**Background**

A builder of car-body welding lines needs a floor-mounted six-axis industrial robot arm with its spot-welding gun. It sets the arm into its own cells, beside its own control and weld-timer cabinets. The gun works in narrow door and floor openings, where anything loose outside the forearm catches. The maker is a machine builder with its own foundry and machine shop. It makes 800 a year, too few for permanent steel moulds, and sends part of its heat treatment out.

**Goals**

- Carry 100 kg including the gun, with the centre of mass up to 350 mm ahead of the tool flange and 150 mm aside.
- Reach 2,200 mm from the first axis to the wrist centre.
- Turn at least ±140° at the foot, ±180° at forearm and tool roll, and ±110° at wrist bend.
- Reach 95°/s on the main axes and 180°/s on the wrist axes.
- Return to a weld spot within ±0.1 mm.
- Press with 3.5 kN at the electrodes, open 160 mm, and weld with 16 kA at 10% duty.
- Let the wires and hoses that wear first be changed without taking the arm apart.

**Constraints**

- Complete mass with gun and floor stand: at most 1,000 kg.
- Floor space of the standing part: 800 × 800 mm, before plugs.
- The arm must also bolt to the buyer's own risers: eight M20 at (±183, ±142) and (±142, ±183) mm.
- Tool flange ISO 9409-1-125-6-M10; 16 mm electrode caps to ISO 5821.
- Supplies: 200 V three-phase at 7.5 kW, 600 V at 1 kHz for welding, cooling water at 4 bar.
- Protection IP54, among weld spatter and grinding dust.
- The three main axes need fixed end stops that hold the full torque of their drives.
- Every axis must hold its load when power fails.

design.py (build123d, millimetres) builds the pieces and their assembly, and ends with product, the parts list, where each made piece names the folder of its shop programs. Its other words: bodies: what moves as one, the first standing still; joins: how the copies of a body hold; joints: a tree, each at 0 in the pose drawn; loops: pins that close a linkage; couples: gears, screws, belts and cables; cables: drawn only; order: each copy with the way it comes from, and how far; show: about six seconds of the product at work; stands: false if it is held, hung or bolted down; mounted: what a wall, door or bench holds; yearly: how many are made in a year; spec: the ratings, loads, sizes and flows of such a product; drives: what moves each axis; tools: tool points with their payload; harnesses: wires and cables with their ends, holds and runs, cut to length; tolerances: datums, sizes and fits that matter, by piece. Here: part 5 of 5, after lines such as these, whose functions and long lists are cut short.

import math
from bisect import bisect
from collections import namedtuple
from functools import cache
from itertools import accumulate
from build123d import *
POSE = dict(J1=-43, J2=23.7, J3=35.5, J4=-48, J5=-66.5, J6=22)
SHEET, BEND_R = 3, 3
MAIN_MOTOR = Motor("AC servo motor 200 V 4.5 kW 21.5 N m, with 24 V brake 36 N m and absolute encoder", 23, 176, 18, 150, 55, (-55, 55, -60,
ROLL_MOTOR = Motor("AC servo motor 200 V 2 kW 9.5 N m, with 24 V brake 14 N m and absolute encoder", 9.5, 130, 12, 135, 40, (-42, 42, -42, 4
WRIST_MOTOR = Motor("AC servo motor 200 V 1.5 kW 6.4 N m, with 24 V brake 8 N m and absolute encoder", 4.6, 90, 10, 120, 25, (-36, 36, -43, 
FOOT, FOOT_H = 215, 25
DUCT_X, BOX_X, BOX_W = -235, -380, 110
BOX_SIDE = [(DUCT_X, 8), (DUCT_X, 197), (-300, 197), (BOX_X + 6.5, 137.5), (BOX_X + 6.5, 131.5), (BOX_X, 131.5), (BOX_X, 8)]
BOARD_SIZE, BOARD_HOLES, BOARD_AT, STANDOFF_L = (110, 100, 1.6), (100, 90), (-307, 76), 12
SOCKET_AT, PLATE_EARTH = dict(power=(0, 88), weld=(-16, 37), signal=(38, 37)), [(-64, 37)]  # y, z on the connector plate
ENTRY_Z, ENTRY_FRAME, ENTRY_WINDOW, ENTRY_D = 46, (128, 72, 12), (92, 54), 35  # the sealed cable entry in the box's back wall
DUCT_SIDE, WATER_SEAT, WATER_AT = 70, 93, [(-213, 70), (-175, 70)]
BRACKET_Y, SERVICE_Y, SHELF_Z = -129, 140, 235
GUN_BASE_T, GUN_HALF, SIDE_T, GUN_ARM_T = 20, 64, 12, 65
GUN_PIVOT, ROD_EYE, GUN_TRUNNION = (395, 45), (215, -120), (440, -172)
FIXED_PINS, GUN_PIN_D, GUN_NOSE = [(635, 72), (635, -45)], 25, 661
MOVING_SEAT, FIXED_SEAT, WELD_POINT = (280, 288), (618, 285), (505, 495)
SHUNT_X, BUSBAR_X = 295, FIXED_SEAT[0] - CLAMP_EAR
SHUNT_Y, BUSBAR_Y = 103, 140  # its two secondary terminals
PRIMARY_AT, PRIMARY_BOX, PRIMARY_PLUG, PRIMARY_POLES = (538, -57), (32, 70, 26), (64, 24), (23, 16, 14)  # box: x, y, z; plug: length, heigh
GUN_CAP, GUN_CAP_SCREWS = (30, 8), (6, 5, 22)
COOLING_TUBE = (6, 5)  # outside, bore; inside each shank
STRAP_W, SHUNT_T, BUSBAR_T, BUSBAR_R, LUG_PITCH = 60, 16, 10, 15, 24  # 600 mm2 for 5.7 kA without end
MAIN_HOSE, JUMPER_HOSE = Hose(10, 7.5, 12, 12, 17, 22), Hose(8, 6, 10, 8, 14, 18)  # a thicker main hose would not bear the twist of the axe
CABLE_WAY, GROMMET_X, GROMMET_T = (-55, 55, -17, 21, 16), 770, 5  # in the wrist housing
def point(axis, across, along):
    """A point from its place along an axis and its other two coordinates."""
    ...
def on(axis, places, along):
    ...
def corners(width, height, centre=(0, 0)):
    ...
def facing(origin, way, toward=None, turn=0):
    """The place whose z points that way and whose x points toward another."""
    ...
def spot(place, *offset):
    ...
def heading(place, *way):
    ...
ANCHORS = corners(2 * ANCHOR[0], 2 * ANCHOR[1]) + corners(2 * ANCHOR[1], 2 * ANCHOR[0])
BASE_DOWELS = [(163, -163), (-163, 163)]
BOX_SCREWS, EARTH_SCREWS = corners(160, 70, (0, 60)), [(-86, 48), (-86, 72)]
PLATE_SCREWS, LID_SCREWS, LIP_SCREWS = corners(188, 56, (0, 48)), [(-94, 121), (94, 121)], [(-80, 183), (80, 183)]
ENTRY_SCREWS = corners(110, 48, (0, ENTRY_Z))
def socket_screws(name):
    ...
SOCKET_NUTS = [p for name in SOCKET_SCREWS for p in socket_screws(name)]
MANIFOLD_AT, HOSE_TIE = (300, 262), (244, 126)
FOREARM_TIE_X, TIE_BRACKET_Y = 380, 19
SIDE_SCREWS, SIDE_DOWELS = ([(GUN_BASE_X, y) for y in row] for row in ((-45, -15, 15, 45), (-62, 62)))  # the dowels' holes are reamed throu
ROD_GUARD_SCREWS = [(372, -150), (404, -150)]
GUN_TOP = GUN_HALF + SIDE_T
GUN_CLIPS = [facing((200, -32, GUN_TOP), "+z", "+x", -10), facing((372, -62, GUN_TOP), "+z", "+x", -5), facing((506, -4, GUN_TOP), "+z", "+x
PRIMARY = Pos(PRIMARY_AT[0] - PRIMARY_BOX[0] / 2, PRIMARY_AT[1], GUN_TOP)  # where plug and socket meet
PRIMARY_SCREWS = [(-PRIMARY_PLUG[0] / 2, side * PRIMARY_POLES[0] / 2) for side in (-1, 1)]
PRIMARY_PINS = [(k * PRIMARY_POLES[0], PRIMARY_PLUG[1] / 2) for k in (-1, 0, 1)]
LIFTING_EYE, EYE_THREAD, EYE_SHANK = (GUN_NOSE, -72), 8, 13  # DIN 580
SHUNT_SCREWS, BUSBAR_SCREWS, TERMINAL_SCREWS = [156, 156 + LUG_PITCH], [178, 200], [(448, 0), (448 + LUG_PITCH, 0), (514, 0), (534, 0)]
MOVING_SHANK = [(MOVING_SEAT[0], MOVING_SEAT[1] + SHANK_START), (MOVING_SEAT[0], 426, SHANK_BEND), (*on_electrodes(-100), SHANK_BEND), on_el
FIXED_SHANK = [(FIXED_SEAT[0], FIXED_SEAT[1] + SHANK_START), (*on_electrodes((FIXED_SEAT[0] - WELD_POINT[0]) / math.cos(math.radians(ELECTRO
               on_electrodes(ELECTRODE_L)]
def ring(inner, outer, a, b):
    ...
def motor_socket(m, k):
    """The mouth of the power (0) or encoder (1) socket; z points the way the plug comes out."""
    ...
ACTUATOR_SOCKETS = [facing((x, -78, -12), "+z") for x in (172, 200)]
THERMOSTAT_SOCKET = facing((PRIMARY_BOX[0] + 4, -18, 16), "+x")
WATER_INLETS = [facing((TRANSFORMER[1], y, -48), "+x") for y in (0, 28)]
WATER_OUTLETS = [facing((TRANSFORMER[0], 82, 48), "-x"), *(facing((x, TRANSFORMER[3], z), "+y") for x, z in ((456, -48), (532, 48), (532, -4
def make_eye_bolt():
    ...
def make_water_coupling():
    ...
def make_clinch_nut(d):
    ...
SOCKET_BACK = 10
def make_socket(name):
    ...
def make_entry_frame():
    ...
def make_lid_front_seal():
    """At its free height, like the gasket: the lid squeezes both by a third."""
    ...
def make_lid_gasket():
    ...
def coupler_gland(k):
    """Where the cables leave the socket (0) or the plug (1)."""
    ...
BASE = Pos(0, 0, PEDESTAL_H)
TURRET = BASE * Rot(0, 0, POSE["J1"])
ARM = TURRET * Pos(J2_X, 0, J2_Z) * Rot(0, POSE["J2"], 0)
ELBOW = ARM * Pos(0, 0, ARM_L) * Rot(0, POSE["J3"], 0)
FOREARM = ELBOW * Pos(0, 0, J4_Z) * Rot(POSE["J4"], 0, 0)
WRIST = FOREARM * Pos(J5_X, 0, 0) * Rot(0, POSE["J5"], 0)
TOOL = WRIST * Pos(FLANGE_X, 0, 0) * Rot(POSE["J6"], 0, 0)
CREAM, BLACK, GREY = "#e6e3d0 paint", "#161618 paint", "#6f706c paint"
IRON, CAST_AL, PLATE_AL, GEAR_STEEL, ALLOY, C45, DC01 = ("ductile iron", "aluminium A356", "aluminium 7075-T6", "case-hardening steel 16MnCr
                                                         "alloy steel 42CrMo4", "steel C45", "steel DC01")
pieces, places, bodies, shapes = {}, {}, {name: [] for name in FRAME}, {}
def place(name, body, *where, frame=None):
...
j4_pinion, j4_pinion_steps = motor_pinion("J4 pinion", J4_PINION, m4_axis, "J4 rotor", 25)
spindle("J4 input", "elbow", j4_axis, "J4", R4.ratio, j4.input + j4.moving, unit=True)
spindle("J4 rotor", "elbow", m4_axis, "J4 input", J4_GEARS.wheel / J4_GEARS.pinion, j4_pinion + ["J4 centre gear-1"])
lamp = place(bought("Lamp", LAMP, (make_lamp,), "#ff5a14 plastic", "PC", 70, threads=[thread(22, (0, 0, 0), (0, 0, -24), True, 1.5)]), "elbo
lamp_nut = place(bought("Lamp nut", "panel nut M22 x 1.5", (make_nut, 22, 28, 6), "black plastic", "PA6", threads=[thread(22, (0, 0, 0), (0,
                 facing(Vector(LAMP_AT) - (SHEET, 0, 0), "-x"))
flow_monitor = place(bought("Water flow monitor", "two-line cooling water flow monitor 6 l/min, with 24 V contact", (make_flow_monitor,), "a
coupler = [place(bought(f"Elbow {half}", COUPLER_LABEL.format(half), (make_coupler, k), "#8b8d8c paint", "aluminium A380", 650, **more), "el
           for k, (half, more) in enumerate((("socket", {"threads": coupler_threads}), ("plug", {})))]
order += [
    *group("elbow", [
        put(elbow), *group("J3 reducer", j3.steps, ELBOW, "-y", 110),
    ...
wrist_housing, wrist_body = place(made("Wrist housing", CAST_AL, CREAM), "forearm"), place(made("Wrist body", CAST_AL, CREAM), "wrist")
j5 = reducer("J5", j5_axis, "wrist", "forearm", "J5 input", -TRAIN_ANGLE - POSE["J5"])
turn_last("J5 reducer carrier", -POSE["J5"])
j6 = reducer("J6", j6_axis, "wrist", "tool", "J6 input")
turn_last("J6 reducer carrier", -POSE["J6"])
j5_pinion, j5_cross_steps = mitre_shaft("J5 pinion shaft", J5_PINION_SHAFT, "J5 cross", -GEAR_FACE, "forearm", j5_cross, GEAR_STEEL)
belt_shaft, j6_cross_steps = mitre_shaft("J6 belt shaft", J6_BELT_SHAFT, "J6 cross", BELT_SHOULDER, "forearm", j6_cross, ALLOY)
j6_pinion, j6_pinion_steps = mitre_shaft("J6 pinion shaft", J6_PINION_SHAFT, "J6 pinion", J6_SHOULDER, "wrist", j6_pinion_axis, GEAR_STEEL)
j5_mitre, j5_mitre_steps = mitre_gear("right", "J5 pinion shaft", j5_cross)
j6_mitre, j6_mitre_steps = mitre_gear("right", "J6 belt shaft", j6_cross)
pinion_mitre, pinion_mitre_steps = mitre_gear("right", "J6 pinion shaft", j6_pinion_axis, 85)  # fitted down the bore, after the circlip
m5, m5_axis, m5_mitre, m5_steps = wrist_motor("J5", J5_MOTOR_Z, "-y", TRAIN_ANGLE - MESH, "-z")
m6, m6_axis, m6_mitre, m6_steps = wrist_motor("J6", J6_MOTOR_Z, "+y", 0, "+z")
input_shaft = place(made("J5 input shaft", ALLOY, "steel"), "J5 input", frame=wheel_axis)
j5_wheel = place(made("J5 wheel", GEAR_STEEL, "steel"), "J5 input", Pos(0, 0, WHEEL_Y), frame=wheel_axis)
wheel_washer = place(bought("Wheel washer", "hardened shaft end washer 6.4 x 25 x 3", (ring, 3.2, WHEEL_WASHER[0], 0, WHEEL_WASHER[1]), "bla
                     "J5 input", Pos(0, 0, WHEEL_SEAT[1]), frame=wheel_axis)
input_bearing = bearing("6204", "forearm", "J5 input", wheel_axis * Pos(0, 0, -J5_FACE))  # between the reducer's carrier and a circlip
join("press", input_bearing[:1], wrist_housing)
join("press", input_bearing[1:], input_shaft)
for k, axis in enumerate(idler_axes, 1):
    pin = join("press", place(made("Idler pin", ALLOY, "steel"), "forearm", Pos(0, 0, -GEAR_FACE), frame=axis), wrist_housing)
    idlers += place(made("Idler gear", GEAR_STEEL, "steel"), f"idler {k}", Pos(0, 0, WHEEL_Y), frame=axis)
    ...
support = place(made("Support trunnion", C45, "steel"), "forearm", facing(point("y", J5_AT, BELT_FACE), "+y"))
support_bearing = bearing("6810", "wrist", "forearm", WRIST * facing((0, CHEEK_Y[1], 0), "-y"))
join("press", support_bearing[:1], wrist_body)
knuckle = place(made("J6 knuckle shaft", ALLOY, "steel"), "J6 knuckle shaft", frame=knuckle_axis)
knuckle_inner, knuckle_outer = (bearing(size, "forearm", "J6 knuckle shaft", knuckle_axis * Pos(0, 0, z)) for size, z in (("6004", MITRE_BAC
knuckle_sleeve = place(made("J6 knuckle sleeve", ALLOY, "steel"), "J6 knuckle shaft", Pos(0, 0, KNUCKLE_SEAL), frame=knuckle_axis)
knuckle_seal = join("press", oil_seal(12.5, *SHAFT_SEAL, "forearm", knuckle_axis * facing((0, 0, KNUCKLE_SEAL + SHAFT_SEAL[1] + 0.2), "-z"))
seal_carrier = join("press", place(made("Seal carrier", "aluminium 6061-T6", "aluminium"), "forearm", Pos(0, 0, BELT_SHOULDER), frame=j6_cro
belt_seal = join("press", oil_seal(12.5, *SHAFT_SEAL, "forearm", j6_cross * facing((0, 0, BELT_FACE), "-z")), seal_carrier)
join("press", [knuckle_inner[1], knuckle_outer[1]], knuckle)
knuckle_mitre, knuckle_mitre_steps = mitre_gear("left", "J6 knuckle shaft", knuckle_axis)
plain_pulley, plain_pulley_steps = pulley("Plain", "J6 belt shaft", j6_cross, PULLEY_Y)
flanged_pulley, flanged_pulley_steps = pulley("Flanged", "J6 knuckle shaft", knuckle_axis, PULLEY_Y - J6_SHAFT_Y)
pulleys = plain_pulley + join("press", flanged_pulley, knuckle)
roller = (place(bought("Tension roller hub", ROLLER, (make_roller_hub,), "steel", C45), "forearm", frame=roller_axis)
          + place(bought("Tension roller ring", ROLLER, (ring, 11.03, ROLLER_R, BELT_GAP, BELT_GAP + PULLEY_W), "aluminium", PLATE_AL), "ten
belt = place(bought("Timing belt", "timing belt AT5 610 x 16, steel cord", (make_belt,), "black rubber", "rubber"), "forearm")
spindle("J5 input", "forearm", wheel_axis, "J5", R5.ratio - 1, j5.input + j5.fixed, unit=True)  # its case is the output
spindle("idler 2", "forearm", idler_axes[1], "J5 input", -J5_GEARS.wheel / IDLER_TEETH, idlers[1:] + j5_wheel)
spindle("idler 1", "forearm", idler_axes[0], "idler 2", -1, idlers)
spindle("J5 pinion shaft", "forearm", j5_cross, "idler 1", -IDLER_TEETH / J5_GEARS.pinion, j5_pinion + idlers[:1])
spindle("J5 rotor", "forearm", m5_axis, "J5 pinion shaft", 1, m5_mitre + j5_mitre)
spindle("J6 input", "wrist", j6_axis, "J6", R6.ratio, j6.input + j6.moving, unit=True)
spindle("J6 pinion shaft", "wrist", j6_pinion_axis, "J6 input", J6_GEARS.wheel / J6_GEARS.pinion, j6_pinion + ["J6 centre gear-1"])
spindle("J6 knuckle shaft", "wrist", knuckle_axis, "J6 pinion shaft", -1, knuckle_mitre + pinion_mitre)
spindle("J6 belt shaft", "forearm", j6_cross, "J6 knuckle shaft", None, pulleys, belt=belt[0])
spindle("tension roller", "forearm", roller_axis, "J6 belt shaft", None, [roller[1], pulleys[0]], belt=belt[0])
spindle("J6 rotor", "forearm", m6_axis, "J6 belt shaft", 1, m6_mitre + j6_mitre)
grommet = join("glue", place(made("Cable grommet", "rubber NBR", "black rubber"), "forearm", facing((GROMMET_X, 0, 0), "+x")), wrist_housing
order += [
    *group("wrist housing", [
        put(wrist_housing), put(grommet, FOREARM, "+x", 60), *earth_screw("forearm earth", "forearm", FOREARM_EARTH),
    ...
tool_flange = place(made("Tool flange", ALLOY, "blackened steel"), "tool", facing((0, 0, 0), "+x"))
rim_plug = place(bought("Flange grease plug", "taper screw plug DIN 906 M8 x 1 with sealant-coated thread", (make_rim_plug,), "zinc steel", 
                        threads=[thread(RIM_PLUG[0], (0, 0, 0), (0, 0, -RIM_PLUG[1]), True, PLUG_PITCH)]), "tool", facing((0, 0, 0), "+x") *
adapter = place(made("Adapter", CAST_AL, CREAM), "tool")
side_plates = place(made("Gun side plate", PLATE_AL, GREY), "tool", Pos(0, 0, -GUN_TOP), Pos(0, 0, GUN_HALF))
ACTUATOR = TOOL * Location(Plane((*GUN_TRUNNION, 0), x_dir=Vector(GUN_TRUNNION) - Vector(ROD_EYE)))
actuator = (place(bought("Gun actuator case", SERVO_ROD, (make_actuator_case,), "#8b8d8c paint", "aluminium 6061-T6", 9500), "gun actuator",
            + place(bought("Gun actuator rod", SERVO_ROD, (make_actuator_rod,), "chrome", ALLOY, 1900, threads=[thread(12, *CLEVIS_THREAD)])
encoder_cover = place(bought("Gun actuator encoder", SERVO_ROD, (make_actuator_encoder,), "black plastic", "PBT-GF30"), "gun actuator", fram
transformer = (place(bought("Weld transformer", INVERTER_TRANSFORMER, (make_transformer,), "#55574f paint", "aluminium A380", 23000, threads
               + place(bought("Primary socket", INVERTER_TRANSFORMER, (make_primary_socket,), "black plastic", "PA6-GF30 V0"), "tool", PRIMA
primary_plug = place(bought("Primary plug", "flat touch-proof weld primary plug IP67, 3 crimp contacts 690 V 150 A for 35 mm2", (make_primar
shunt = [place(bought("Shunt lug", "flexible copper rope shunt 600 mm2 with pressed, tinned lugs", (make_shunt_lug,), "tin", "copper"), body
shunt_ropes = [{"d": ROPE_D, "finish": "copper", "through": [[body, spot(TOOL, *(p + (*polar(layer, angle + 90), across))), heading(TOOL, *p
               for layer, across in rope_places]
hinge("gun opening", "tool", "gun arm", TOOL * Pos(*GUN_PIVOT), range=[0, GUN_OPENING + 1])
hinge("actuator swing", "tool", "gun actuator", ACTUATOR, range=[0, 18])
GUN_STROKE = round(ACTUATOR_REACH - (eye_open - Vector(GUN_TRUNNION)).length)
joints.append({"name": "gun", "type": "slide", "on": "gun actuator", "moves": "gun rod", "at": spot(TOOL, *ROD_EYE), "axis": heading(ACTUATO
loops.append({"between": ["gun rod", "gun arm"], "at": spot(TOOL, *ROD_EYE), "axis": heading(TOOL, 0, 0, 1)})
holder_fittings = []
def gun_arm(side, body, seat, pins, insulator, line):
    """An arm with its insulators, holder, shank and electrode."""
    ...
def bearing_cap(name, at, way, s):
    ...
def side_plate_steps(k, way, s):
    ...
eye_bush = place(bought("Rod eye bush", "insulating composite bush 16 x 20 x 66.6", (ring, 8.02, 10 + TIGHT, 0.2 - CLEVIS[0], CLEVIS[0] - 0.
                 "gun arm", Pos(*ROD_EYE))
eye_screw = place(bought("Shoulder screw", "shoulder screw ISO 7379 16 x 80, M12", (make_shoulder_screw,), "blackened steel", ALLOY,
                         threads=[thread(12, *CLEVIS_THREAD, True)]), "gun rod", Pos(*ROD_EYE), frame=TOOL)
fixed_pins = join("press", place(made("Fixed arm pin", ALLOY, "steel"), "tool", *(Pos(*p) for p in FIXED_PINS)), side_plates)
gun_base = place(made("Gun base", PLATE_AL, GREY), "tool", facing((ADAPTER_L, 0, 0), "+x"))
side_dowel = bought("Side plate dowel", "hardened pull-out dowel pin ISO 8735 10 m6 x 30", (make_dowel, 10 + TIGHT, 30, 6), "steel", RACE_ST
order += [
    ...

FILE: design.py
    *group("gun", [
        put(side_plates[:1]), put(place(made("Gun pin", ALLOY, "blackened steel"), "tool", Pos(*GUN_PIVOT)) + fixed_pins, TOOL, "+z", 20),
        put(transformer, TOOL, "+z", 160), *side_plate_steps(0, "-z", -1),
        *group("fixed arm", gun_arm("Fixed", "tool", FIXED_SEAT, FIXED_PINS, "Insulating sleeve", FIXED_SHANK), TOOL, "+z", 150),
        *group("moving arm", [*gun_arm("Moving", "gun arm", MOVING_SEAT, [GUN_PIVOT], "Insulating bush", MOVING_SHANK), put(join("press", eye_bush, ["Moving gun arm-1"]), TOOL, "+z", 70),
                              put(actuator + encoder_cover, ACTUATOR, "+x", 100), put(eye_screw, TOOL, "+z", 100)], TOOL, "+z", 150),
        *(transformer_fittings := fittings(MAIN_HOSE, "tool", *WATER_INLETS) + fittings(JUMPER_HOSE, "tool", *WATER_OUTLETS)),
        put(place(made("Busbar", "copper", "tin"), "tool"), TOOL, "+y", 30), put(shunt[0], TOOL, "+y", 30), put(shunt[1], TOOL, "+x", 30),
        {**screws("ISO4762 M8x30", "tool", "+y", on("y", TERMINAL_SCREWS[:2], SHUNT_Y + SHUNT_T)), "travel": 90},
        screws("ISO4762 M8x25", "tool", "+y", on("y", TERMINAL_SCREWS[2:], BUSBAR_Y + BUSBAR_T)),
        screws("ISO4762 M8x25", "tool", "-x", [(BUSBAR_X - BUSBAR_T, y, 0) for y in BUSBAR_SCREWS]),
        screws("ISO4762 M8x30", "gun arm", "+x", [(SHUNT_X + SHUNT_T, y, 0) for y in SHUNT_SCREWS]),
        put(side_plates[1:], TOOL, "+z", 45), *side_plate_steps(1, "+z", 1),
        put(primary_plug, TOOL, "-x", 20), screws("ISO4762 M5x35", "tool", "+z", on("z", PRIMARY_SCREWS, PRIMARY_PLUG[1]), TOOL * PRIMARY, "zinc steel"),
        put(place(bought("Eye bolt", f"lifting eye bolt DIN 580 M{EYE_THREAD}", (make_eye_bolt,), "zinc steel", C45, threads=[thread(EYE_THREAD, (0, 0, 0), (0, 0, -EYE_SHANK), True)]), "tool",
                  facing((*LIFTING_EYE, GUN_TOP - SIDE_T / 2), "+x")), TOOL, "+x", 15),
        put(place(made("Rod guard", DC01, GREY), "tool"), TOOL, "-y", 120),
        *(step for way, s in (("+z", 1), ("-z", -1)) for step in (
            screws("ISO4762 M6x12", "tool", way, on("z", ROD_GUARD_SCREWS, s * (GUN_TOP + SHEET))),
            *bearing_cap("Trunnion cap", GUN_TRUNNION, way, s), grease_nipple("tool", way, (*GUN_TRUNNION, s * (GUN_TOP + GUN_CAP[1]))))),
        *clip(None, "eye", "tool", GUN_CLIPS[0], 12), *clip("gun 1", "gun", "tool", GUN_CLIPS[1], 12), *clip("gun 2", "nose", "tool", GUN_CLIPS[2], 12)], TOOL, "+x", 40),
    *(step for way, s in (("+z", 1), ("-z", -1)) for step in (
        put(join("press", place(side_dowel, "tool", *(facing((*p, s * (GUN_TOP - 30)), way) for p in SIDE_DOWELS)), gun_base), TOOL, way, 35),
        screws("ISO4762 M8x30", "tool", way, on("z", SIDE_SCREWS, s * GUN_TOP))))]

# ---------------------------------------------------------------- connector box
SOCKET_LABEL = dict(power="heavy-duty modular panel socket size 24B, 54 crimp contacts 250 V 25 A", weld="round weld primary socket, 3 contacts 630 V 150 A for 50 mm2", signal="M23 panel socket, 19 crimp contacts")
box = place(made("Connector box", DC01, CREAM), "base")
box_floor = join("weld", place(made("Box floor", DC01, CREAM), "base", Pos(0, 0, BOX_SIDE[0][1] - SHEET)), box)
standoffs = place(bought("Standoff", f"STANDOFF M3x{STANDOFF_L}", (ring, 1.5, 2.1, 0, STANDOFF_L)), "base", *(facing(p, "-y") for p in on("y", corners(*BOARD_HOLES, BOARD_AT), BOX_W)))
BOARD = facing(point("y", BOARD_AT, BOX_W - STANDOFF_L), "-y")
couplings = place(bought("Water coupling", "quick-coupling nipple DN7.2, female M12", (make_water_coupling,), "brass", "brass C360", threads=[thread(12, (0, 0, 0), (0, 0, 12))]), "base",
                  *(facing(p, "+y") for p in on("y", WATER_AT, WATER_SEAT)))
base_fittings = fittings(MAIN_HOSE._replace(reach=WATER_SEAT - DUCT_SIDE + 10), "base", *(facing(p, "-y") for p in on("y", WATER_AT, DUCT_SIDE)), kind="Bulkhead")
entry_frame = place(bought("Cable entry frame", "split cable entry frame IP65 with slit rubber grommets and flange seal", (make_entry_frame,), "black plastic", "PA6-GF30 V0",
                           threads=[thread(5, (DUCT_X, *p), (DUCT_X + 10.5, *p)) for p in ENTRY_SCREWS]), "base")
lid = place(made("Box lid", DC01, CREAM), "base")
lid_seals = [put(join("glue", place(bought(name, f"self-adhesive closed-cell EPDM foam {kind}, cut to length", (shape,), "black rubber", "foam"), "base"), lid), BASE, "-z", 90)
             for name, kind, shape in (("Lid gasket", "strip 9 x 3", make_lid_gasket), ("Lid front seal", "wedge", make_lid_front_seal))]
base_earths = [step for k, name in enumerate(("weld earth", "earth"))
               for step in earth_screw(name, "base", facing(point("x", EARTH_SCREWS[k], DUCT_X - SHEET), "-x", turn=27 * k), 40)]
connector_plate = place(made("Connector plate", DC01, CREAM), "base", facing((BOX_X - SHEET, 0, 0), "+x"))


def clinch_nuts(d, way, at, host):
    name = bought(f"Clinch nut M{d}", f"CLINCH M{d}", (make_clinch_nut, d))
    return put(join("press", place(name, "base", *(facing(p, way) for p in at)), host), BASE, way, 5)


socket_steps = [clinch_nuts(4, "+x", on("x", SOCKET_NUTS, BOX_X), connector_plate), clinch_nuts(6, "-x", on("x", PLATE_EARTH, BOX_X - SHEET), connector_plate)]

for name, label in SOCKET_LABEL.items():
    part = place(bought(f"{name.capitalize()} socket", label, (make_socket, name), "#8b8d8c paint", "zinc"), "base", facing(point("x", SOCKET_AT[name], BOX_X - SHEET), "-x"))
    socket_steps += [put(part, BASE, "-x", 15), screws("ISO4762 M4x10", "base", "-x", on("x", socket_screws(name), BOX_X - 2 * SHEET))]
order += [
    *base_fittings, put(couplings, BASE, "+y", 20),
    *group("connector box", [
        put(box), clinch_nuts(5, "+x", on("x", PLATE_SCREWS + LID_SCREWS, BOX_X + SHEET), box), clinch_nuts(5, "-x", on("x", LIP_SCREWS, DUCT_X - SHEET), box),
        put(join("press", standoffs, box), BASE, "+y", 15), put(box_floor, BASE, "-z", 10),
        put(entry_frame, BASE, "+x", 15), screws("ISO7380 M5x12", "base", "-x", on("x", ENTRY_SCREWS, DUCT_X - SHEET))], BASE, "-x", 30),
    screws("ISO4762 M6x12", "base", "-x", on("x", BOX_SCREWS, DUCT_X - SHEET)),
    *(led_in(step, BASE, [[(0, 0, 200)]])[0] for step in base_earths),
    *led_in(put(place(made("Encoder board", "FR4", "green plastic"), "base", BOARD), BASE, "-y", 40), BASE, [[(0, 0, 200)]]),
    screws("ISO4762 M3x8", "base", "-y", on("y", corners(*BOARD_HOLES, BOARD_AT), BOX_W - STANDOFF_L - BOARD_SIZE[2])),
    *group("connector plate", [
        put(connector_plate), *socket_steps,
        *earth_screw("plate earth", "base", facing(*on("x", PLATE_EARTH, BOX_X), "+x"))], BASE, "-x", 30),
    screws("ISO7380 M5x10", "base", "-x", on("x", PLATE_SCREWS, BOX_X - SHEET)),
    *group("lid", [put(lid), *lid_seals], BASE, "+z", 40),
    screws("ISO7380 M5x12", "base", "-x", on("x", LID_SCREWS, BOX_X - 2 * SHEET)), screws("ISO7380 M5x10", "base", "+x", on("x", LIP_SCREWS, DUCT_X + SHEET))]

# The robot is built and wired on a stand that leaves the base open from below, and is then craned onto the anchored pedestal.
order = [
    put(pedestal), put(join("press", dowels(12, 36, "base", "+z", on("z", BASE_DOWELS, -18)), pedestal), BASE, "+z", 25),
    *group("robot", order, BASE, "+z", 60),
    *led_in(screws("ISO4762 M20x60", "base", "+z", on("z", ANCHORS, FOOT_H)), BASE, [[(x, y, 0)] for x, y in ANCHORS])]

# ================================================================ wiring
# The controller and the weld timer stand in cabinets of their own; their cables end at the connector box.
#   Power socket:  one 200 V inverter output for each motor (J1 to J3 18 A, J4 9 A, J5, J6 and gun 7 A) and one 24 V output
#                  for each brake (1 A), in that motor's cable; 24 V 0.1 A for the lamp, lit while motor power is on; 24 V loops through
#                  the flow monitor's contact and the transformer's thermostat, either of which stops the weld.
#   Signal socket: 5 V 0.7 A and seven serial pairs, through the encoder board, whose cells keep the counts at 3.6 V.
#   Weld socket:   600 V at 1 kHz for the gun's transformer, 330 A for 18 kA at 10% duty, which heats as 104 A.
#   Couplings:     cooling water, through the flow monitor and the transformer to both electrode caps and back: 6.5 l/min at 3 bar, 7.5 at 4.
#   Earth:         16 mm2 from the weld socket to the base, the lower arm, the elbow housing, the wrist housing and the gun; 6 mm2 from
#                  the power socket to the connector plate and the base. The encoder screens end on the board's frame ground (FG).
#   The weld wires and the loose, fine-stranded cores of the motors lie in an insulating sleeve all the way from the box.
#   Each twisting axis has a free run of its own: J1 from the entry frame to the horn, J4 from the elbow's connector to the tie
#   in the forearm, J6 from that tie to the gun.
#   All that passes J4 is a harness of its own, which wears first and is changed from the elbow's connector.
#   The stop buttons and the gate switch act in the cabinets: they cut motor and weld power, and every brake falls in.
ENCODERS = [*POSE, "GUN"]
ENCODER_PINS = ["+5V", "GND", "BAT", "FG", "{}_A", "{}_B"]
SIGNAL_PINS = ["VIN", "GND"] + [pin.format(axis) for axis in ENCODERS for pin in ENCODER_PINS[4:]]
WELD_WIRE = dict(weld="AWG1 flex silicone 600 V black", coupler="35 mm2 flex silicone 600 V black")  # by where it starts: thicker among the arm's many loaded cores
WELD_EARTH, BOND, WELD_AMPS = "16 mm2 flex PTFE 600 V green-yellow", "6 mm2 flex green-yellow", 104
Feed = namedtuple("Feed", "mm2 amps plug")
MAIN_FEED, ROLL_FEED, WRIST_FEED = Feed(6, 18, "M23 6"), Feed(2, 9, "M17 6"), Feed(1.5, 7, "M17 6")
FEEDS = dict(zip(ENCODERS, [MAIN_FEED] * 3 + [ROLL_FEED] + [WRIST_FEED] * 3))


def located(copy):
    name, number = copy.rsplit("-", 1)
    return places[name][int(number) - 1]


def end(copy, by, where, **more):
    """Where a plug, terminal or hose meets a copy; where is in the copy's own frame."""
    where = located(copy) * where
    return {"on": copy, "by": by, "at": where.position, "out": heading(where, 0, 0, 1), "row": heading(where, 1, 0, 0), **more}


def hose_ends(name, fitted, size=MAIN_HOSE):
    return {f"{name} {k}": end(step["put"][0], "fitting", Pos(0, 0, size.height)) for k, step in enumerate(fitted, 1)}


def mouth(fitted):
    return spot(located(fitted["put"][0]), 0, 0, JUMPER_HOSE.height - 2)


def panel_end(name, by, **more):
    return {**end(f"{name} socket-1", by, facing((0, 0, -SOCKET_BACK), "-z"), drawn=f"{name} socket-1", **more), "on": "Connector plate-1"}


def led(frame, *points):
    return [spot(frame, *p) for p in points]


def breakout(frame, at, along):
    return {"at": spot(frame, *at), "along": heading(frame, *along)}


def covered(cover, *via):
    return {"via": via, "cover": cover}


def pair(net, start, contact, to, pin):
    """A 24 V circuit on two neighbouring contacts."""
    return {"kind": "2x0.5 robot cable 600 V", "d": 4.5, "from": start, "to": to,
            "cores": [[net + sign, str(contact + k), str(pin + k), colour, 0.1] for k, (sign, colour) in enumerate((("+", "brown"), ("-", "blue")))]}


def hose(a, b, size=MAIN_HOSE, colour="black"):
    return {"kind": f"{colour} PU hose {size.d}x{size.bore}", "d": size.d, "from": a, "to": b}


def motor_wires(axis, start, contact, to, pin):
    feed = FEEDS[axis]
    cores = [*((f"{axis}_{phase}", colour, feed.mm2, feed.amps) for phase, colour in zip("UVW", ("red", "white", "black"))), ("PE", "green-yellow", feed.mm2, 0),
             (f"{axis}_BRAKE+", "brown", 0.5, 1), (f"{axis}_BRAKE-", "blue", 0.5, 1)]
    return [[net, f"{start}.{contact + k}", f"{to}.{pin + k}", f"{mm2} mm2 flex PTFE 600 V {colour}", amps] for k, (net, colour, mm2, amps) in enumerate(cores)]


def encoder_cable(axis, start, contact, to, pin):
    return {"kind": "6x0.25 screened twisted-pair robot cable", "d": 5.5, "from": start, "to": to,  # FG is the screen's drain wire
            "cores": [[net.format(axis), str(contact + k), str(pin + k), colour, 0.1] for k, (net, colour) in enumerate(zip(ENCODER_PINS, ("red", "black", "orange", "grey", "blue", "white")))]}


def weld_wires(start, to, *earths):
    """Both poles, and the earth that calls at these screws on its way."""
    stations = [f"{start}.3", *(f"{name}.1" for name in earths), f"{to}.3"]
    return [[net, f"{start}.{pin}", f"{to}.{pin}", WELD_WIRE[start], WELD_AMPS] for pin, net in ((1, "WELD_U"), (2, "WELD_V"))] + [["PE", a, b, WELD_EARTH, 0] for a, b in zip(stations, stations[1:])]


def coupler_end(k):
    return {**end(coupler[k][0], "heavy-duty 44", coupler_gland(k), drawn=coupler[k][0], amps=200, mm2=50, fitted_in_place=not k), "on": coupler[1 - k][0]}


sockets = {axis: (unit.fixed[0], [motor_socket(m, k) for k in (0, 1)])
           for axis, unit, m in zip(POSE, (m1, m2, m3, m4, m5, m6), [MAIN_MOTOR] * 3 + [ROLL_MOTOR] + [WRIST_MOTOR] * 2)} | {"GUN": (actuator[0], ACTUATOR_SOCKETS)}
earth_ends = {name: end(screw, "ring M6", facing((0, 0, 0), "+x", "+z")) for name, screw in earths.items()}
forearm_earth = earth_ends.pop("forearm earth")
ends = {"power": panel_end("Power", "heavy-duty 54", amps=25, mm2=6), "weld": panel_end("Weld", "heavy-duty 3", amps=150, mm2=50), "coupler": coupler_end(0),
        "lamp": end(lamp[0], "lead", facing((0, 0, -24), "-z")), "flow contact": end(flow_monitor[0], "lead", facing((MANIFOLD_AT[0] - 28, SERVICE_Y - 24, MANIFOLD_AT[1]), "-x")),
        **earth_ends, **hose_ends("water", base_fittings), **hose_ends("monitor", flow_fittings[:2])}
wrist_ends = {"coupler": coupler_end(1), "forearm earth": forearm_earth, "thermostat": end(transformer[1], "M8 3", THERMOSTAT_SOCKET),
              "primary": {**end(primary_plug[0], "heavy-duty 3", facing((-PRIMARY_PLUG[0], *PRIMARY_PINS[1]), "-x"), drawn=primary_plug[0], amps=150, mm2=35, fitted_in_place=True), "on": transformer[1]},
              **hose_ends("monitor", flow_fittings[2:]), **hose_ends("gun water", transformer_fittings[:2])}
leads = [pair("LAMP", "power", 45, "lamp", 1), pair("FLOW", "power", 47, "flow contact", 1), pair("THERMOSTAT", "power", 49, "coupler", 4), *(hose(f"water {k}", f"monitor {k}") for k in (1, 2))]
arm_cores, wrist_cores, contact = [], [], 6
wrist_leads = [pair("THERMOSTAT", "coupler", 4, "thermostat", 1), *(hose(f"monitor {k}", f"gun water {k}") for k in (1, 2))]
for k, (axis, feed) in enumerate(FEEDS.items()):
    case, (power_socket, encoder_socket) = sockets[axis]
    plugs = {f"{axis} motor": end(case, feed.plug, power_socket, fitted_in_place=True, keyed="axis label", mm2=feed.mm2),
             f"{axis} encoder": end(case, "M12 6", encoder_socket, fitted_in_place=True, keyed="axis label")}
    ends[f"{axis} header"] = {"board": "Encoder board-1", "ref": f"J{k + 1}", "keyed": "axis label"}
    if feed is WRIST_FEED:
        wrist_ends |= plugs
        arm_cores += motor_wires(axis, "power", 6 * k + 1, "coupler", contact)
        wrist_cores += motor_wires(axis, "coupler", contact, f"{axis} motor", 1)
        leads.append(encoder_cable(axis, f"{axis} header", 1, "coupler", contact + 6))
        wrist_leads.append(encoder_cable(axis, "coupler", contact + 6, f"{axis} encoder", 1))
        contact += 12
    else:
        ends |= plugs
        leads.append(encoder_cable(axis, f"{axis} header", 1, f"{axis} encoder", 1))
        arm_cores += motor_wires(axis, "power", 6 * k + 1, f"{axis} motor", 1)
wrist_holds = {name: holds.pop(name) for name in ("gun 1", "gun 2")} | {
    "hose tie": {"tie": "Service plate-1", **breakout(ELBOW, point("y", HOSE_TIE, SERVICE_Y - 13), (1, 0, 0))},
    "forearm": {"tie": "Forearm cable bracket-1", **breakout(FOREARM, (FOREARM_TIE_X, 0, 0), (1, 0, 0))},
    "gun": breakout(TOOL, (398, -37, 93), (1, 0, 0)), "nose": breakout(TOOL, (570, 26, 90), (1, -0.1, 0))}
holds |= {"entry": {"by": entry_frame[0], **breakout(BASE, (DUCT_X + ENTRY_FRAME[2] / 2, 0, ENTRY_Z), (1, 0, 0))},
          "waist": breakout(TURRET, (-225, -72, 330), (-1, -0.2, -1.4)),
          "shoulder": breakout(ELBOW, (-45, -15, 256), (-1, 1, 0))}
runs = [
    ["power", 156, "entry"], ["weld", 150, "entry"], ["weld earth", 90, "entry"], ["earth", 115, *led(BASE, (-252, -46, 52), (-268, -22, 48)), "entry"], ["plate earth", 180, "entry"],
    *([f"{axis} header", 145 - 25 * (k > 3), "entry"] for k, axis in enumerate(ENCODERS)),
    covered("sleeve", "entry", 742, *led(BASE, (-140, 0, 36), (-45, 0, 48), (10, 0, 130), (10, 0, 280)), *led(TURRET, (-25, -10, 380), (-105, -50, 410)), "horn"),
    ["water 1", 770, *led(BASE, (-185, -28, 70), (-100, -42, 58), (-18, -26, 130), (-18, -26, 280)), *led(TURRET, (-30, -45, 370), (-100, -68, 395)), "horn"],
    ["water 2", 722, *led(BASE, (-140, 8, 68), (-70, 20, 66), (-18, 26, 130), (-18, 26, 280)), *led(TURRET, (-55, 10, 370), (-115, -28, 395)), "horn"],
    covered("sleeve", "horn", 64, "waist"),
    covered("sleeve", "waist", 500, *led(TURRET, (-265, -20, 290), (-290, 130, 350), (-275, 225, 440)), "J1 motor"),
    ["waist", 540, *led(TURRET, (-265, -20, 290), (-285, 130, 350), (-240, 245, 440)), "J1 encoder"],
    covered("sleeve", "waist", 215, *led(TURRET, (-258, -40, 272)), "deck 1"),
    covered("sleeve", "deck 1", 320, *led(TURRET, (-138, 190, 240)), "deck 2"),
    covered("sleeve", "deck 2", 220, *led(TURRET, (130, 255, 245)), "J2 motor"), ["deck 2", 285, *led(TURRET, (170, 260, 250)), "J2 encoder"],
    covered("sleeve", "waist", 345, *led(TURRET, (-255, -110, 270), (-200, -205, 243)), "drum"),
    covered("grey sleeve", "drum", 560, *led(TURRET, (110, -290, 300), (215, -290, 470)), "foot"),
    covered("sleeve", "foot", 800, *led(ARM, (-25, -235, 240), (-70, -180, 370), (-120, -180, 600), (-125, -193, 760)), "head"), ["foot", 86, "arm earth"],
    covered("grey sleeve", "head", 520, *led(ARM, (-40, -260, 975)), *led(ELBOW, (40, -250, 140)), "shelf"),
    covered("sleeve", "shelf", 105, "shoulder"), ["shelf", 190, *led(ELBOW, (-5, -58, 235), (45, -60, 180)), "elbow earth"],
    covered("sleeve", "shoulder", 450, *led(ELBOW, (-130, 80, 220), (-215, 160, 100)), "J3 motor"), ["shoulder", 500, *led(ELBOW, (-130, 80, 220), (-210, 160, 60)), "J3 encoder"],
    covered("sleeve", "shoulder", 330, *led(ELBOW, (-85, 80, 256), (-25, 160, 250)), "J4 motor"), ["shoulder", 330, *led(ELBOW, (-85, 80, 276), (-25, 160, 280)), "J4 encoder"],
    ["shoulder", 385, *led(ELBOW, (-70, 0, 310), (0, -70, 335), (110, -98, 325)), "lamp"],
    *(["shoulder", 455, *led(ELBOW, (-70, 40, 300), (30, 80, 350 - 15 * k), (160, 105, 315 - 28 * k)), f"monitor {k}"] for k in (1, 2)),
    ["shoulder", 470, *led(ELBOW, (-70, 40, 300), (30, 78, 345), (160, 92, 275)), "flow contact"],
    covered("sleeve", "shoulder", 430, *led(ELBOW, (-100, 75, 240), (-40, 180, 228)), "coupler")]
wrist_runs = [
    covered("sleeve", "coupler", 932, *led(ELBOW, (-50, 165, 165), (-150, 80, 163), (-72, 5, 164), (200, 0, 168), (335, 0, 168)), "forearm"),
    *([f"monitor {k}", 636 - 60 * k, *led(ELBOW, (450, 138, 285 - 28 * k), (555 - 22 * k, 145, 175), (440, 135, 92 + 15 * k)), "hose tie"] for k in (1, 2)),
    ["hose tie", 1050, *led(ELBOW, (130, 124, 126), (50, 122, 145), (-60, 140, 150), (-155, 70, 148), (-72, -6, 150), (200, 0, 146), (335, 0, 146)), "forearm"],
    ["forearm", 258, *led(FOREARM, (530, -30, -25)), "forearm earth"],
    *(run for axis in ("J5", "J6") for run in (covered("sleeve", "forearm", 190, f"{axis} motor"), ["forearm", 205, f"{axis} encoder"])),
    covered("sleeve", "forearm", 1244, *led(FOREARM, (620, 0, 2), (GROMMET_X, 0, 2), (920, 0, 0)), *led(WRIST, (70, 0, 0), (175, 0, 0)), *led(TOOL, (50, 0, 35), (100, 5, 92), (205, -2, 100), (300, -22, 102)), "gun 1"),
    covered("sleeve", "gun 1", 24, "gun", 121, "gun 2", 72, "nose"), covered("sleeve", "gun", 65, "primary"),
    covered("sleeve", "nose", 400, *led(TOOL, (650, -50, 105), (600, -230, 95)), "GUN motor"), ["nose", 430, *led(TOOL, (662, -50, 105), (625, -235, 95)), "GUN encoder"],
    ["nose", 170, *led(TOOL, (635, -30, 94)), "thermostat"],
    *(["nose", 345, *led(TOOL, (665, 4 + 12 * k, 88), (720, -16 + 22 * k, 20), (670, -28 + 28 * k, -48)), f"gun water {k}"] for k in (1, 2))]
harnesses = [
    {"name": "Arm", "after": "@connector plate", "ends": ends, "holds": holds, "runs": runs, "cables": leads,
     "wires": weld_wires("weld", "coupler", "weld earth", "arm earth", "elbow earth") + arm_cores + [["PE", "power.44", "earth.1", BOND, 0], ["PE", "earth.1", "plate earth.1", BOND, 0]]},
    {"name": "Wrist", "after": "@connector plate", "ends": wrist_ends, "holds": wrist_holds, "runs": wrist_runs, "cables": wrist_leads, "wires": weld_wires("coupler", "primary", "forearm earth") + wrist_cores},
    {"name": "Signal link", "after": "@connector plate", "ends": {"socket": panel_end("Signal", "M23 19"), "board": {"board": "Encoder board-1", "ref": "J8"}},
     "runs": [covered("twisted", "socket", 105, *led(BASE, (-335, 36, 38)), "board")],
     "wires": [[net, f"socket.{pin}", f"board.{pin}", *((f"AWG22 {('red', 'black')[pin - 1]}", 0.7) if pin < 3 else (f"AWG26 {('white', 'blue')[pin % 2]}", 0.05))]
               for pin, net in enumerate(SIGNAL_PINS, 1)]}]
# The cord that ties the grey sleeve back leaves the arm's mouth and goes round under the J3 stop.
TIE_BACK = [(-75, -215, 850), (-62, -255, 840), (-30, -269, 836), (-4, -252, 836), (-1, -195, 833), (-9, -168, 812), (-18, -146, 786), (-36, -102, 769), (-70, -88, 762)]
tie_back = {"d": 4, "finish": "black rubber", "through": [["lower arm", spot(ARM, *p), heading(ARM, *(Vector(b) - Vector(a)).normalized())]
                                                          for a, p, b in zip(TIE_BACK[:1] + TIE_BACK, TIE_BACK, TIE_BACK[1:] + TIE_BACK[-1:])]}
JUMPERS = [(380, (330, 110, 70), (278, 230, 125)), (360, (410, 190, -90), (310, 275, -110)), (240, (560, 230, 85)), (255, (560, 240, -85))]  # length, way
harnesses += [{"name": f"Jumper hose {k}", "ends": hose_ends("fitting", [outlet, inlet], JUMPER_HOSE), "runs": [["fitting 1", length, *led(TOOL, *arch), "fitting 2"]],
               "cables": [hose("fitting 1", "fitting 2", JUMPER_HOSE, "white")]}
              for k, (outlet, inlet, (length, *arch)) in enumerate(zip(transformer_fittings[2:], holder_fittings[2:] + holder_fittings[:2], JUMPERS), 1)]

if __name__ == "__main__":
    assembly = Compound(children=[
        *copies("Pedestal"),  # Pedestal
        *copies("Base"),  # Base
        *copies("Turret"),  # Turret
        *copies("J1 reducer case"),  # J1 reducer case
        *copies("J1 reducer carrier"),  # J1 reducer carrier
        *copies("J1 reducer input"),  # J1 reducer input
        *copies("J1 main bearing"),  # J1 main bearing
        *copies("Oil seal 236x256x12"),  # Oil seal 236x256x12
        *copies("J1 O-ring"),  # J1 O-ring
        *copies("J1 centre gear"),  # J1 centre gear
        *copies("J1 guide tube"),  # J1 guide tube
        *copies("Main motor stator"),  # Main motor stator
        *copies("Main motor rotor"),  # Main motor rotor
        *copies("Main motor brake"),  # Main motor brake
        *copies("Main motor encoder"),  # Main motor encoder
        *copies("J1 pinion"),  # J1 pinion
        *copies("Cap screw M8x25"),  # Cap screw M8x25
        *copies("Oil seal 90x110x12"),  # Oil seal 90x110x12
        *copies("Cap screw M12x45"),  # Cap screw M12x45
        *copies("Stop block"),  # Stop block
        *copies("Stop pad"),  # Stop pad
        *copies("Stop dowel"),  # Stop dowel
        *copies("Cap screw M12x30 with thread lock"),  # Cap screw M12x30 with thread lock
        *copies("Cap screw M16x55"),  # Cap screw M16x55
        *copies("Cap screw M16x20 with thread lock"),  # Cap screw M16x20 with thread lock
        *copies("Grease plug"),  # Grease plug
        *copies("J1 bell mouth"),  # J1 bell mouth
        *copies("Cable clip 40"),  # Cable clip 40
        *copies("Cap screw M8x16 with thread lock"),  # Cap screw M8x16 with thread lock
        *copies("Cable clip 36"),  # Cable clip 36
        *copies("Cable clip 12"),  # Cable clip 12
        *copies("Cap screw M6x12 with thread lock"),  # Cap screw M6x12 with thread lock
        *copies("Main motor O-ring"),  # Main motor O-ring
        *copies("Cap screw M12x35"),  # Cap screw M12x35
        *copies("Lower arm"),  # Lower arm
        *copies("J2 reducer case"),  # J2 reducer case
        *copies("J2 reducer carrier"),  # J2 reducer carrier
        *copies("J2 reducer input"),  # J2 reducer input
        *copies("J2 main bearing"),  # J2 main bearing
        *copies("Oil seal 210x230x12"),  # Oil seal 210x230x12
        *copies("J2 O-ring"),  # J2 O-ring
        *copies("Gas spring cylinder"),  # Gas spring cylinder
        *copies("Gas spring rod"),  # Gas spring rod
        *copies("Eye bearing outer ring"),  # Eye bearing outer ring
        *copies("Eye bearing inner ring"),  # Eye bearing inner ring
        *copies("Needle bearing"),  # Needle bearing
        *copies("Thrust washer"),  # Thrust washer
        *copies("Cap screw M8x10 with thread lock"),  # Cap screw M8x10 with thread lock
        *copies("Earth lock washer"),  # Earth lock washer
        *copies("Earth screw"),  # Earth screw
        *copies("Cap screw M16x80"),  # Cap screw M16x80
        *copies("Cap screw M12x90"),  # Cap screw M12x90
        *copies("Balancer pin"),  # Balancer pin
        *copies("Cap screw M6x20"),  # Cap screw M6x20
        *copies("Grease nipple"),  # Grease nipple
        *copies("Elbow housing"),  # Elbow housing
        *copies("J3 reducer case"),  # J3 reducer case
        *copies("J3 reducer carrier"),  # J3 reducer carrier
        *copies("J3 reducer input"),  # J3 reducer input
        *copies("J3 main bearing"),  # J3 main bearing
        *copies("Oil seal 190x205x9"),  # Oil seal 190x205x9
        *copies("J3 O-ring"),  # J3 O-ring
        *copies("J4 reducer case"),  # J4 reducer case
        *copies("J4 reducer carrier"),  # J4 reducer carrier
        *copies("J4 reducer input"),  # J4 reducer input
        *copies("J4 main bearing"),  # J4 main bearing
        *copies("Oil seal 150x165x9"),  # Oil seal 150x165x9
        *copies("J4 O-ring"),  # J4 O-ring
        *copies("J4 centre gear"),  # J4 centre gear
        *copies("J4 guide tube"),  # J4 guide tube
        *copies("J4 motor stator"),  # J4 motor stator
        *copies("J4 motor rotor"),  # J4 motor rotor
        *copies("J4 motor brake"),  # J4 motor brake
        *copies("J4 motor encoder"),  # J4 motor encoder
        *copies("J4 pinion"),  # J4 pinion
        *copies("Cap screw M6x25"),  # Cap screw M6x25
        *copies("Lamp"),  # Lamp
        *copies("Lamp nut"),  # Lamp nut
        *copies("Water flow monitor"),  # Water flow monitor
        *copies("Elbow socket"),  # Elbow socket
        *copies("Elbow plug"),  # Elbow plug
        *copies("Cap screw M10x45"),  # Cap screw M10x45
        *copies("Oil seal 65x80x8"),  # Oil seal 65x80x8
        *copies("Cap screw M8x35"),  # Cap screw M8x35
        *copies("J4 bell mouth"),  # J4 bell mouth
        *copies("Cable clip 50"),  # Cable clip 50
        *copies("Cap screw M12x35 with thread lock"),  # Cap screw M12x35 with thread lock
        *copies("J4 motor O-ring"),  # J4 motor O-ring
        *copies("Cap screw M8x30"),  # Cap screw M8x30
        *copies("Cable shelf"),  # Cable shelf
        *copies("Lamp bracket"),  # Lamp bracket
        *copies("Cap screw M8x20 with thread lock"),  # Cap screw M8x20 with thread lock
        *copies("Nut M8"),  # Nut M8
        *copies("Hose fitting 10"),  # Hose fitting 10
        *copies("Service plate"),  # Service plate
        *copies("Button screw M5x12 with thread lock"),  # Button screw M5x12 with thread lock
        *copies("Coupler bracket"),  # Coupler bracket
        *copies("Button screw M5x10 with thread lock"),  # Button screw M5x10 with thread lock
        *copies("Cap screw M6x20 with thread lock"),  # Cap screw M6x20 with thread lock
        *copies("Forearm tube"),  # Forearm tube
        *copies("Button screw M6x10 with thread lock"),  # Button screw M6x10 with thread lock
        *copies("Cap screw M10x40"),  # Cap screw M10x40
        *copies("Wrist housing"),  # Wrist housing
        *copies("Wrist body"),  # Wrist body
        *copies("J5 reducer case"),  # J5 reducer case
        *copies("J5 reducer carrier"),  # J5 reducer carrier
        *copies("J5 reducer input"),  # J5 reducer input
        *copies("J5 main bearing"),  # J5 main bearing
        *copies("Oil seal 125x135x6"),  # Oil seal 125x135x6
        *copies("J5 O-ring"),  # J5 O-ring
        *copies("J6 reducer case"),  # J6 reducer case
        *copies("J6 reducer carrier"),  # J6 reducer carrier
        *copies("J6 reducer input"),  # J6 reducer input
        *copies("J6 main bearing"),  # J6 main bearing
        *copies("Oil seal 120x130x6"),  # Oil seal 120x130x6
        *copies("J6 O-ring"),  # J6 O-ring
        *copies("J6 centre gear"),  # J6 centre gear
        *copies("J6 guide tube"),  # J6 guide tube
        *copies("J5 pinion shaft"),  # J5 pinion shaft
        *copies("Bearing 6204 outer ring"),  # Bearing 6204 outer ring
        *copies("Bearing 6204 inner ring"),  # Bearing 6204 inner ring
        *copies("J5 cross inner spacer"),  # J5 cross inner spacer
        *copies("J5 cross spacer"),  # J5 cross spacer
        *copies("Key 4x4x12"),  # Key 4x4x12
        *copies("J6 belt shaft"),  # J6 belt shaft
        *copies("J6 cross inner spacer"),  # J6 cross inner spacer
        *copies("J6 cross spacer"),  # J6 cross spacer
        *copies("J6 pinion shaft"),  # J6 pinion shaft
        *copies("J6 pinion inner spacer"),  # J6 pinion inner spacer
        *copies("J6 pinion spacer"),  # J6 pinion spacer
        *copies("Mitre gear right"),  # Mitre gear right
        *copies("Mitre shim"),  # Mitre shim
        *copies("Mitre washer"),  # Mitre washer
        *copies("Button screw M4x10 with thread lock"),  # Button screw M4x10 with thread lock
        *copies("Wrist motor stator"),  # Wrist motor stator
        *copies("Wrist motor rotor"),  # Wrist motor rotor
        *copies("Wrist motor brake"),  # Wrist motor brake
        *copies("Wrist motor encoder"),  # Wrist motor encoder
        *copies("Mitre gear left"),  # Mitre gear left
        *copies("Sealing cap 50"),  # Sealing cap 50
        *copies("J5 input shaft"),  # J5 input shaft
        *copies("J5 wheel"),  # J5 wheel
        *copies("Idler pin"),  # Idler pin
        *copies("Idler gear"),  # Idler gear
        *copies("Bearing 6201 outer ring"),  # Bearing 6201 outer ring
        *copies("Bearing 6201 inner ring"),  # Bearing 6201 inner ring
        *copies("Button screw M8x10 with thread lock"),  # Button screw M8x10 with thread lock
        *copies("Support trunnion"),  # Support trunnion
        *copies("Bearing 6810 outer ring"),  # Bearing 6810 outer ring
        *copies("Bearing 6810 inner ring"),  # Bearing 6810 inner ring
        *copies("J6 knuckle shaft"),  # J6 knuckle shaft
        *copies("Bearing 6004 outer ring"),  # Bearing 6004 outer ring
        *copies("Bearing 6004 inner ring"),  # Bearing 6004 inner ring
        *copies("Bearing 6204-2RS outer ring"),  # Bearing 6204-2RS outer ring
        *copies("Bearing 6204-2RS inner ring"),  # Bearing 6204-2RS inner ring
        *copies("J6 knuckle sleeve"),  # J6 knuckle sleeve
        *copies("Seal carrier"),  # Seal carrier
        *copies("Oil seal 25x35x7"),  # Oil seal 25x35x7
        *copies("Plain pulley"),  # Plain pulley
        *copies("Set screw M4x10 with thread lock"),  # Set screw M4x10 with thread lock
        *copies("Flanged pulley"),  # Flanged pulley
        *copies("Tension roller hub"),  # Tension roller hub
        *copies("Tension roller ring"),  # Tension roller ring
        *copies("Timing belt"),  # Timing belt
        *copies("Cable grommet"),  # Cable grommet
        *copies("Forearm cable bracket"),  # Forearm cable bracket
        *copies("Cap screw M5x16 with thread lock"),  # Cap screw M5x16 with thread lock
        *copies("Bearing retainer"),  # Bearing retainer
        *copies("Cap screw M8x40 with thread lock"),  # Cap screw M8x40 with thread lock
        *copies("Circlip 47"),  # Circlip 47
        *copies("Sealing cap 47"),  # Sealing cap 47
        *copies("Cable shoe"),  # Cable shoe
        *copies("Button screw M5x16 with thread lock"),  # Button screw M5x16 with thread lock
        *copies("Cable guard"),  # Cable guard
        *copies("Dowel 8x30"),  # Dowel 8x30
        *copies("Diamond pin 8x30"),  # Diamond pin 8x30
        *copies("Button screw M5x16"),  # Button screw M5x16
        *copies("Key 6x6x18"),  # Key 6x6x18
        *copies("Key 6x6x14"),  # Key 6x6x14
        *copies("Wheel washer"),  # Wheel washer
        *copies("Button screw M6x16 with thread lock"),  # Button screw M6x16 with thread lock
        *copies("Gear cover gasket"),  # Gear cover gasket
        *copies("Gear cover"),  # Gear cover
        *copies("Button screw M5x30"),  # Button screw M5x30
        *copies("Belt cover gasket"),  # Belt cover gasket
        *copies("Belt cover"),  # Belt cover
        *copies("Button screw M5x40"),  # Button screw M5x40
        *copies("Tool flange"),  # Tool flange
        *copies("Flange grease plug"),  # Flange grease plug
        *copies("Adapter"),  # Adapter
        *copies("Gun side plate"),  # Gun side plate
        *copies("Gun actuator case"),  # Gun actuator case
        *copies("Gun actuator rod"),  # Gun actuator rod
        *copies("Gun actuator encoder"),  # Gun actuator encoder
        *copies("Weld transformer"),  # Weld transformer
        *copies("Primary socket"),  # Primary socket
        *copies("Primary plug"),  # Primary plug
        *copies("Shunt lug"),  # Shunt lug
        *copies("Rod eye bush"),  # Rod eye bush
        *copies("Shoulder screw"),  # Shoulder screw
        *copies("Fixed arm pin"),  # Fixed arm pin
        *copies("Gun base"),  # Gun base
        *copies("Diamond pin 10x20"),  # Diamond pin 10x20
        *copies("Cap screw M10x30"),  # Cap screw M10x30
        *copies("Dowel 10x20"),  # Dowel 10x20
        *copies("Cap screw M10x35"),  # Cap screw M10x35
        *copies("Gun pin"),  # Gun pin
        *copies("Washer M12"),  # Washer M12
        *copies("Trunnion bush"),  # Trunnion bush
        *copies("Cap screw M12x25 with thread lock"),  # Cap screw M12x25 with thread lock
        *copies("Pivot cap"),  # Pivot cap
        *copies("Cap screw M5x16"),  # Cap screw M5x16
        *copies("Cap screw M10x25 with thread lock"),  # Cap screw M10x25 with thread lock
        *copies("Fixed gun arm"),  # Fixed gun arm
        *copies("Insulating sleeve"),  # Insulating sleeve
        *copies("Electrode holder"),  # Electrode holder
        *copies("Fixed shank"),  # Fixed shank
        *copies("Fixed cooling tube"),  # Fixed cooling tube
        *copies("Cap adapter"),  # Cap adapter
        *copies("Electrode cap"),  # Electrode cap

        *copies("Hose fitting 8"),  # Hose fitting 8
        *copies("Cap screw M10x55"),  # Cap screw M10x55
        *copies("Moving gun arm"),  # Moving gun arm
        *copies("Insulating bush"),  # Insulating bush
        *copies("Moving shank"),  # Moving shank
        *copies("Moving cooling tube"),  # Moving cooling tube
        *copies("Busbar"),  # Busbar
        *copies("Cap screw M5x35"),  # Cap screw M5x35
        *copies("Eye bolt"),  # Eye bolt
        *copies("Rod guard"),  # Rod guard
        *copies("Trunnion cap"),  # Trunnion cap
        *copies("Cable clip 35"),  # Cable clip 35
        *copies("Cable clip 28"),  # Cable clip 28
        *copies("Cable clip 21"),  # Cable clip 21
        *copies("Side plate dowel"),  # Side plate dowel
        *copies("Connector box"),  # Connector box
        *copies("Box floor"),  # Box floor
        *copies("Standoff"),  # Standoff
        *copies("Water coupling"),  # Water coupling
        *copies("Bulkhead fitting 10"),  # Bulkhead fitting 10
        *copies("Cable entry frame"),  # Cable entry frame
        *copies("Box lid"),  # Box lid
        *copies("Lid gasket"),  # Lid gasket
        *copies("Lid front seal"),  # Lid front seal
        *copies("Connector plate"),  # Connector plate
        *copies("Clinch nut M4"),  # Clinch nut M4
        *copies("Clinch nut M6"),  # Clinch nut M6
        *copies("Power socket"),  # Power socket
        *copies("Cap screw M4x10 with thread lock"),  # Cap screw M4x10 with thread lock
        *copies("Weld socket"),  # Weld socket
        *copies("Signal socket"),  # Signal socket
        *copies("Clinch nut M5"),  # Clinch nut M5
        *copies("Encoder board"),  # Encoder board
        *copies("Cap screw M3x8"),  # Cap screw M3x8
        *copies("Dowel 12x36"),  # Dowel 12x36
        *copies("Cap screw M20x60"),  # Cap screw M20x60
    ])

product = {
    "name": "Six-axis spot-welding robot arm",
    "yearly": 800,
    "pieces": pieces,
    "bodies": bodies,
    "joins": joins,
    "joints": joints,
    "loops": loops,
    "couples": couples,
    "cables": [*shunt_ropes, tie_back],
    # The gas spring adds up to 2390 N m to J2, which its figures leave out.
    "drives": [
        {"joint": "J1", "by": m1.fixed + m1.moving, "rated": 1960, "peak": 4900, "speed": 135, "brake": True},
        {"joint": "J2", "by": m2.fixed + m2.moving, "rated": 2780, "peak": 8300, "speed": 110, "brake": True},
        {"joint": "J3", "by": m3.fixed + m3.moving, "rated": 2400, "peak": 5000, "speed": 140, "brake": True},
        {"joint": "J4", "by": m4.fixed + m4.moving, "rated": 600, "peak": 1500, "speed": 200, "brake": True},
        {"joint": "J5", "by": m5.fixed + m5.moving, "rated": 600, "peak": 1500, "speed": 200, "brake": True},
        {"joint": "J6", "by": m6.fixed + m6.moving, "rated": 300, "peak": 750, "speed": 300, "brake": True, "with": "J5"},
        {"joint": "gun", "by": actuator, "rated": 4000, "peak": 10000, "speed": 350, "brake": True}],
    "tools": [{"on": tool_flange[0], "at": TOOL.position, "payload_kg": 100}],
    "harnesses": harnesses,
    "order": order,
    "show": [
        {"move": {"gun": GUN_STROKE}, "seconds": 0.5},
        {"move": {"J1": 45, "J2": -40, "J3": -25, "J4": 48, "J5": 110, "J6": -22}, "seconds": 1.6},
        {"move": {"gun": 0}, "seconds": 0.5},
        {"move": {"gun": GUN_STROKE / 2}, "seconds": 0.3},
        {"move": {"J1": 80, "J2": -5, "J3": -45, "J4": 90, "J5": 125, "J6": 70}, "seconds": 1.2},
        {"move": {"gun": 0}, "seconds": 0.4},
        {"move": {"gun": GUN_STROKE}, "seconds": 0.4},
        {"move": dict.fromkeys([*POSE, "gun"], 0), "seconds": 1.9}],
    "tolerances": {"together": [["Pedestal", "Base"], ["Gun base", "Gun side plate"]]},
    "stands": False,
    "mounted": pedestal,
    "spec": {"grams": 882000, "volts": 200, "watts": 7500, "ip": 54,
             "flows": [{"of": "water", "bar": 4, "in": mouth(inlet), "out": mouth(outlet), "bore": COOLING_TUBE[1]}
                       for inlet, outlet in (holder_fittings[:2], holder_fittings[2:])]},
}
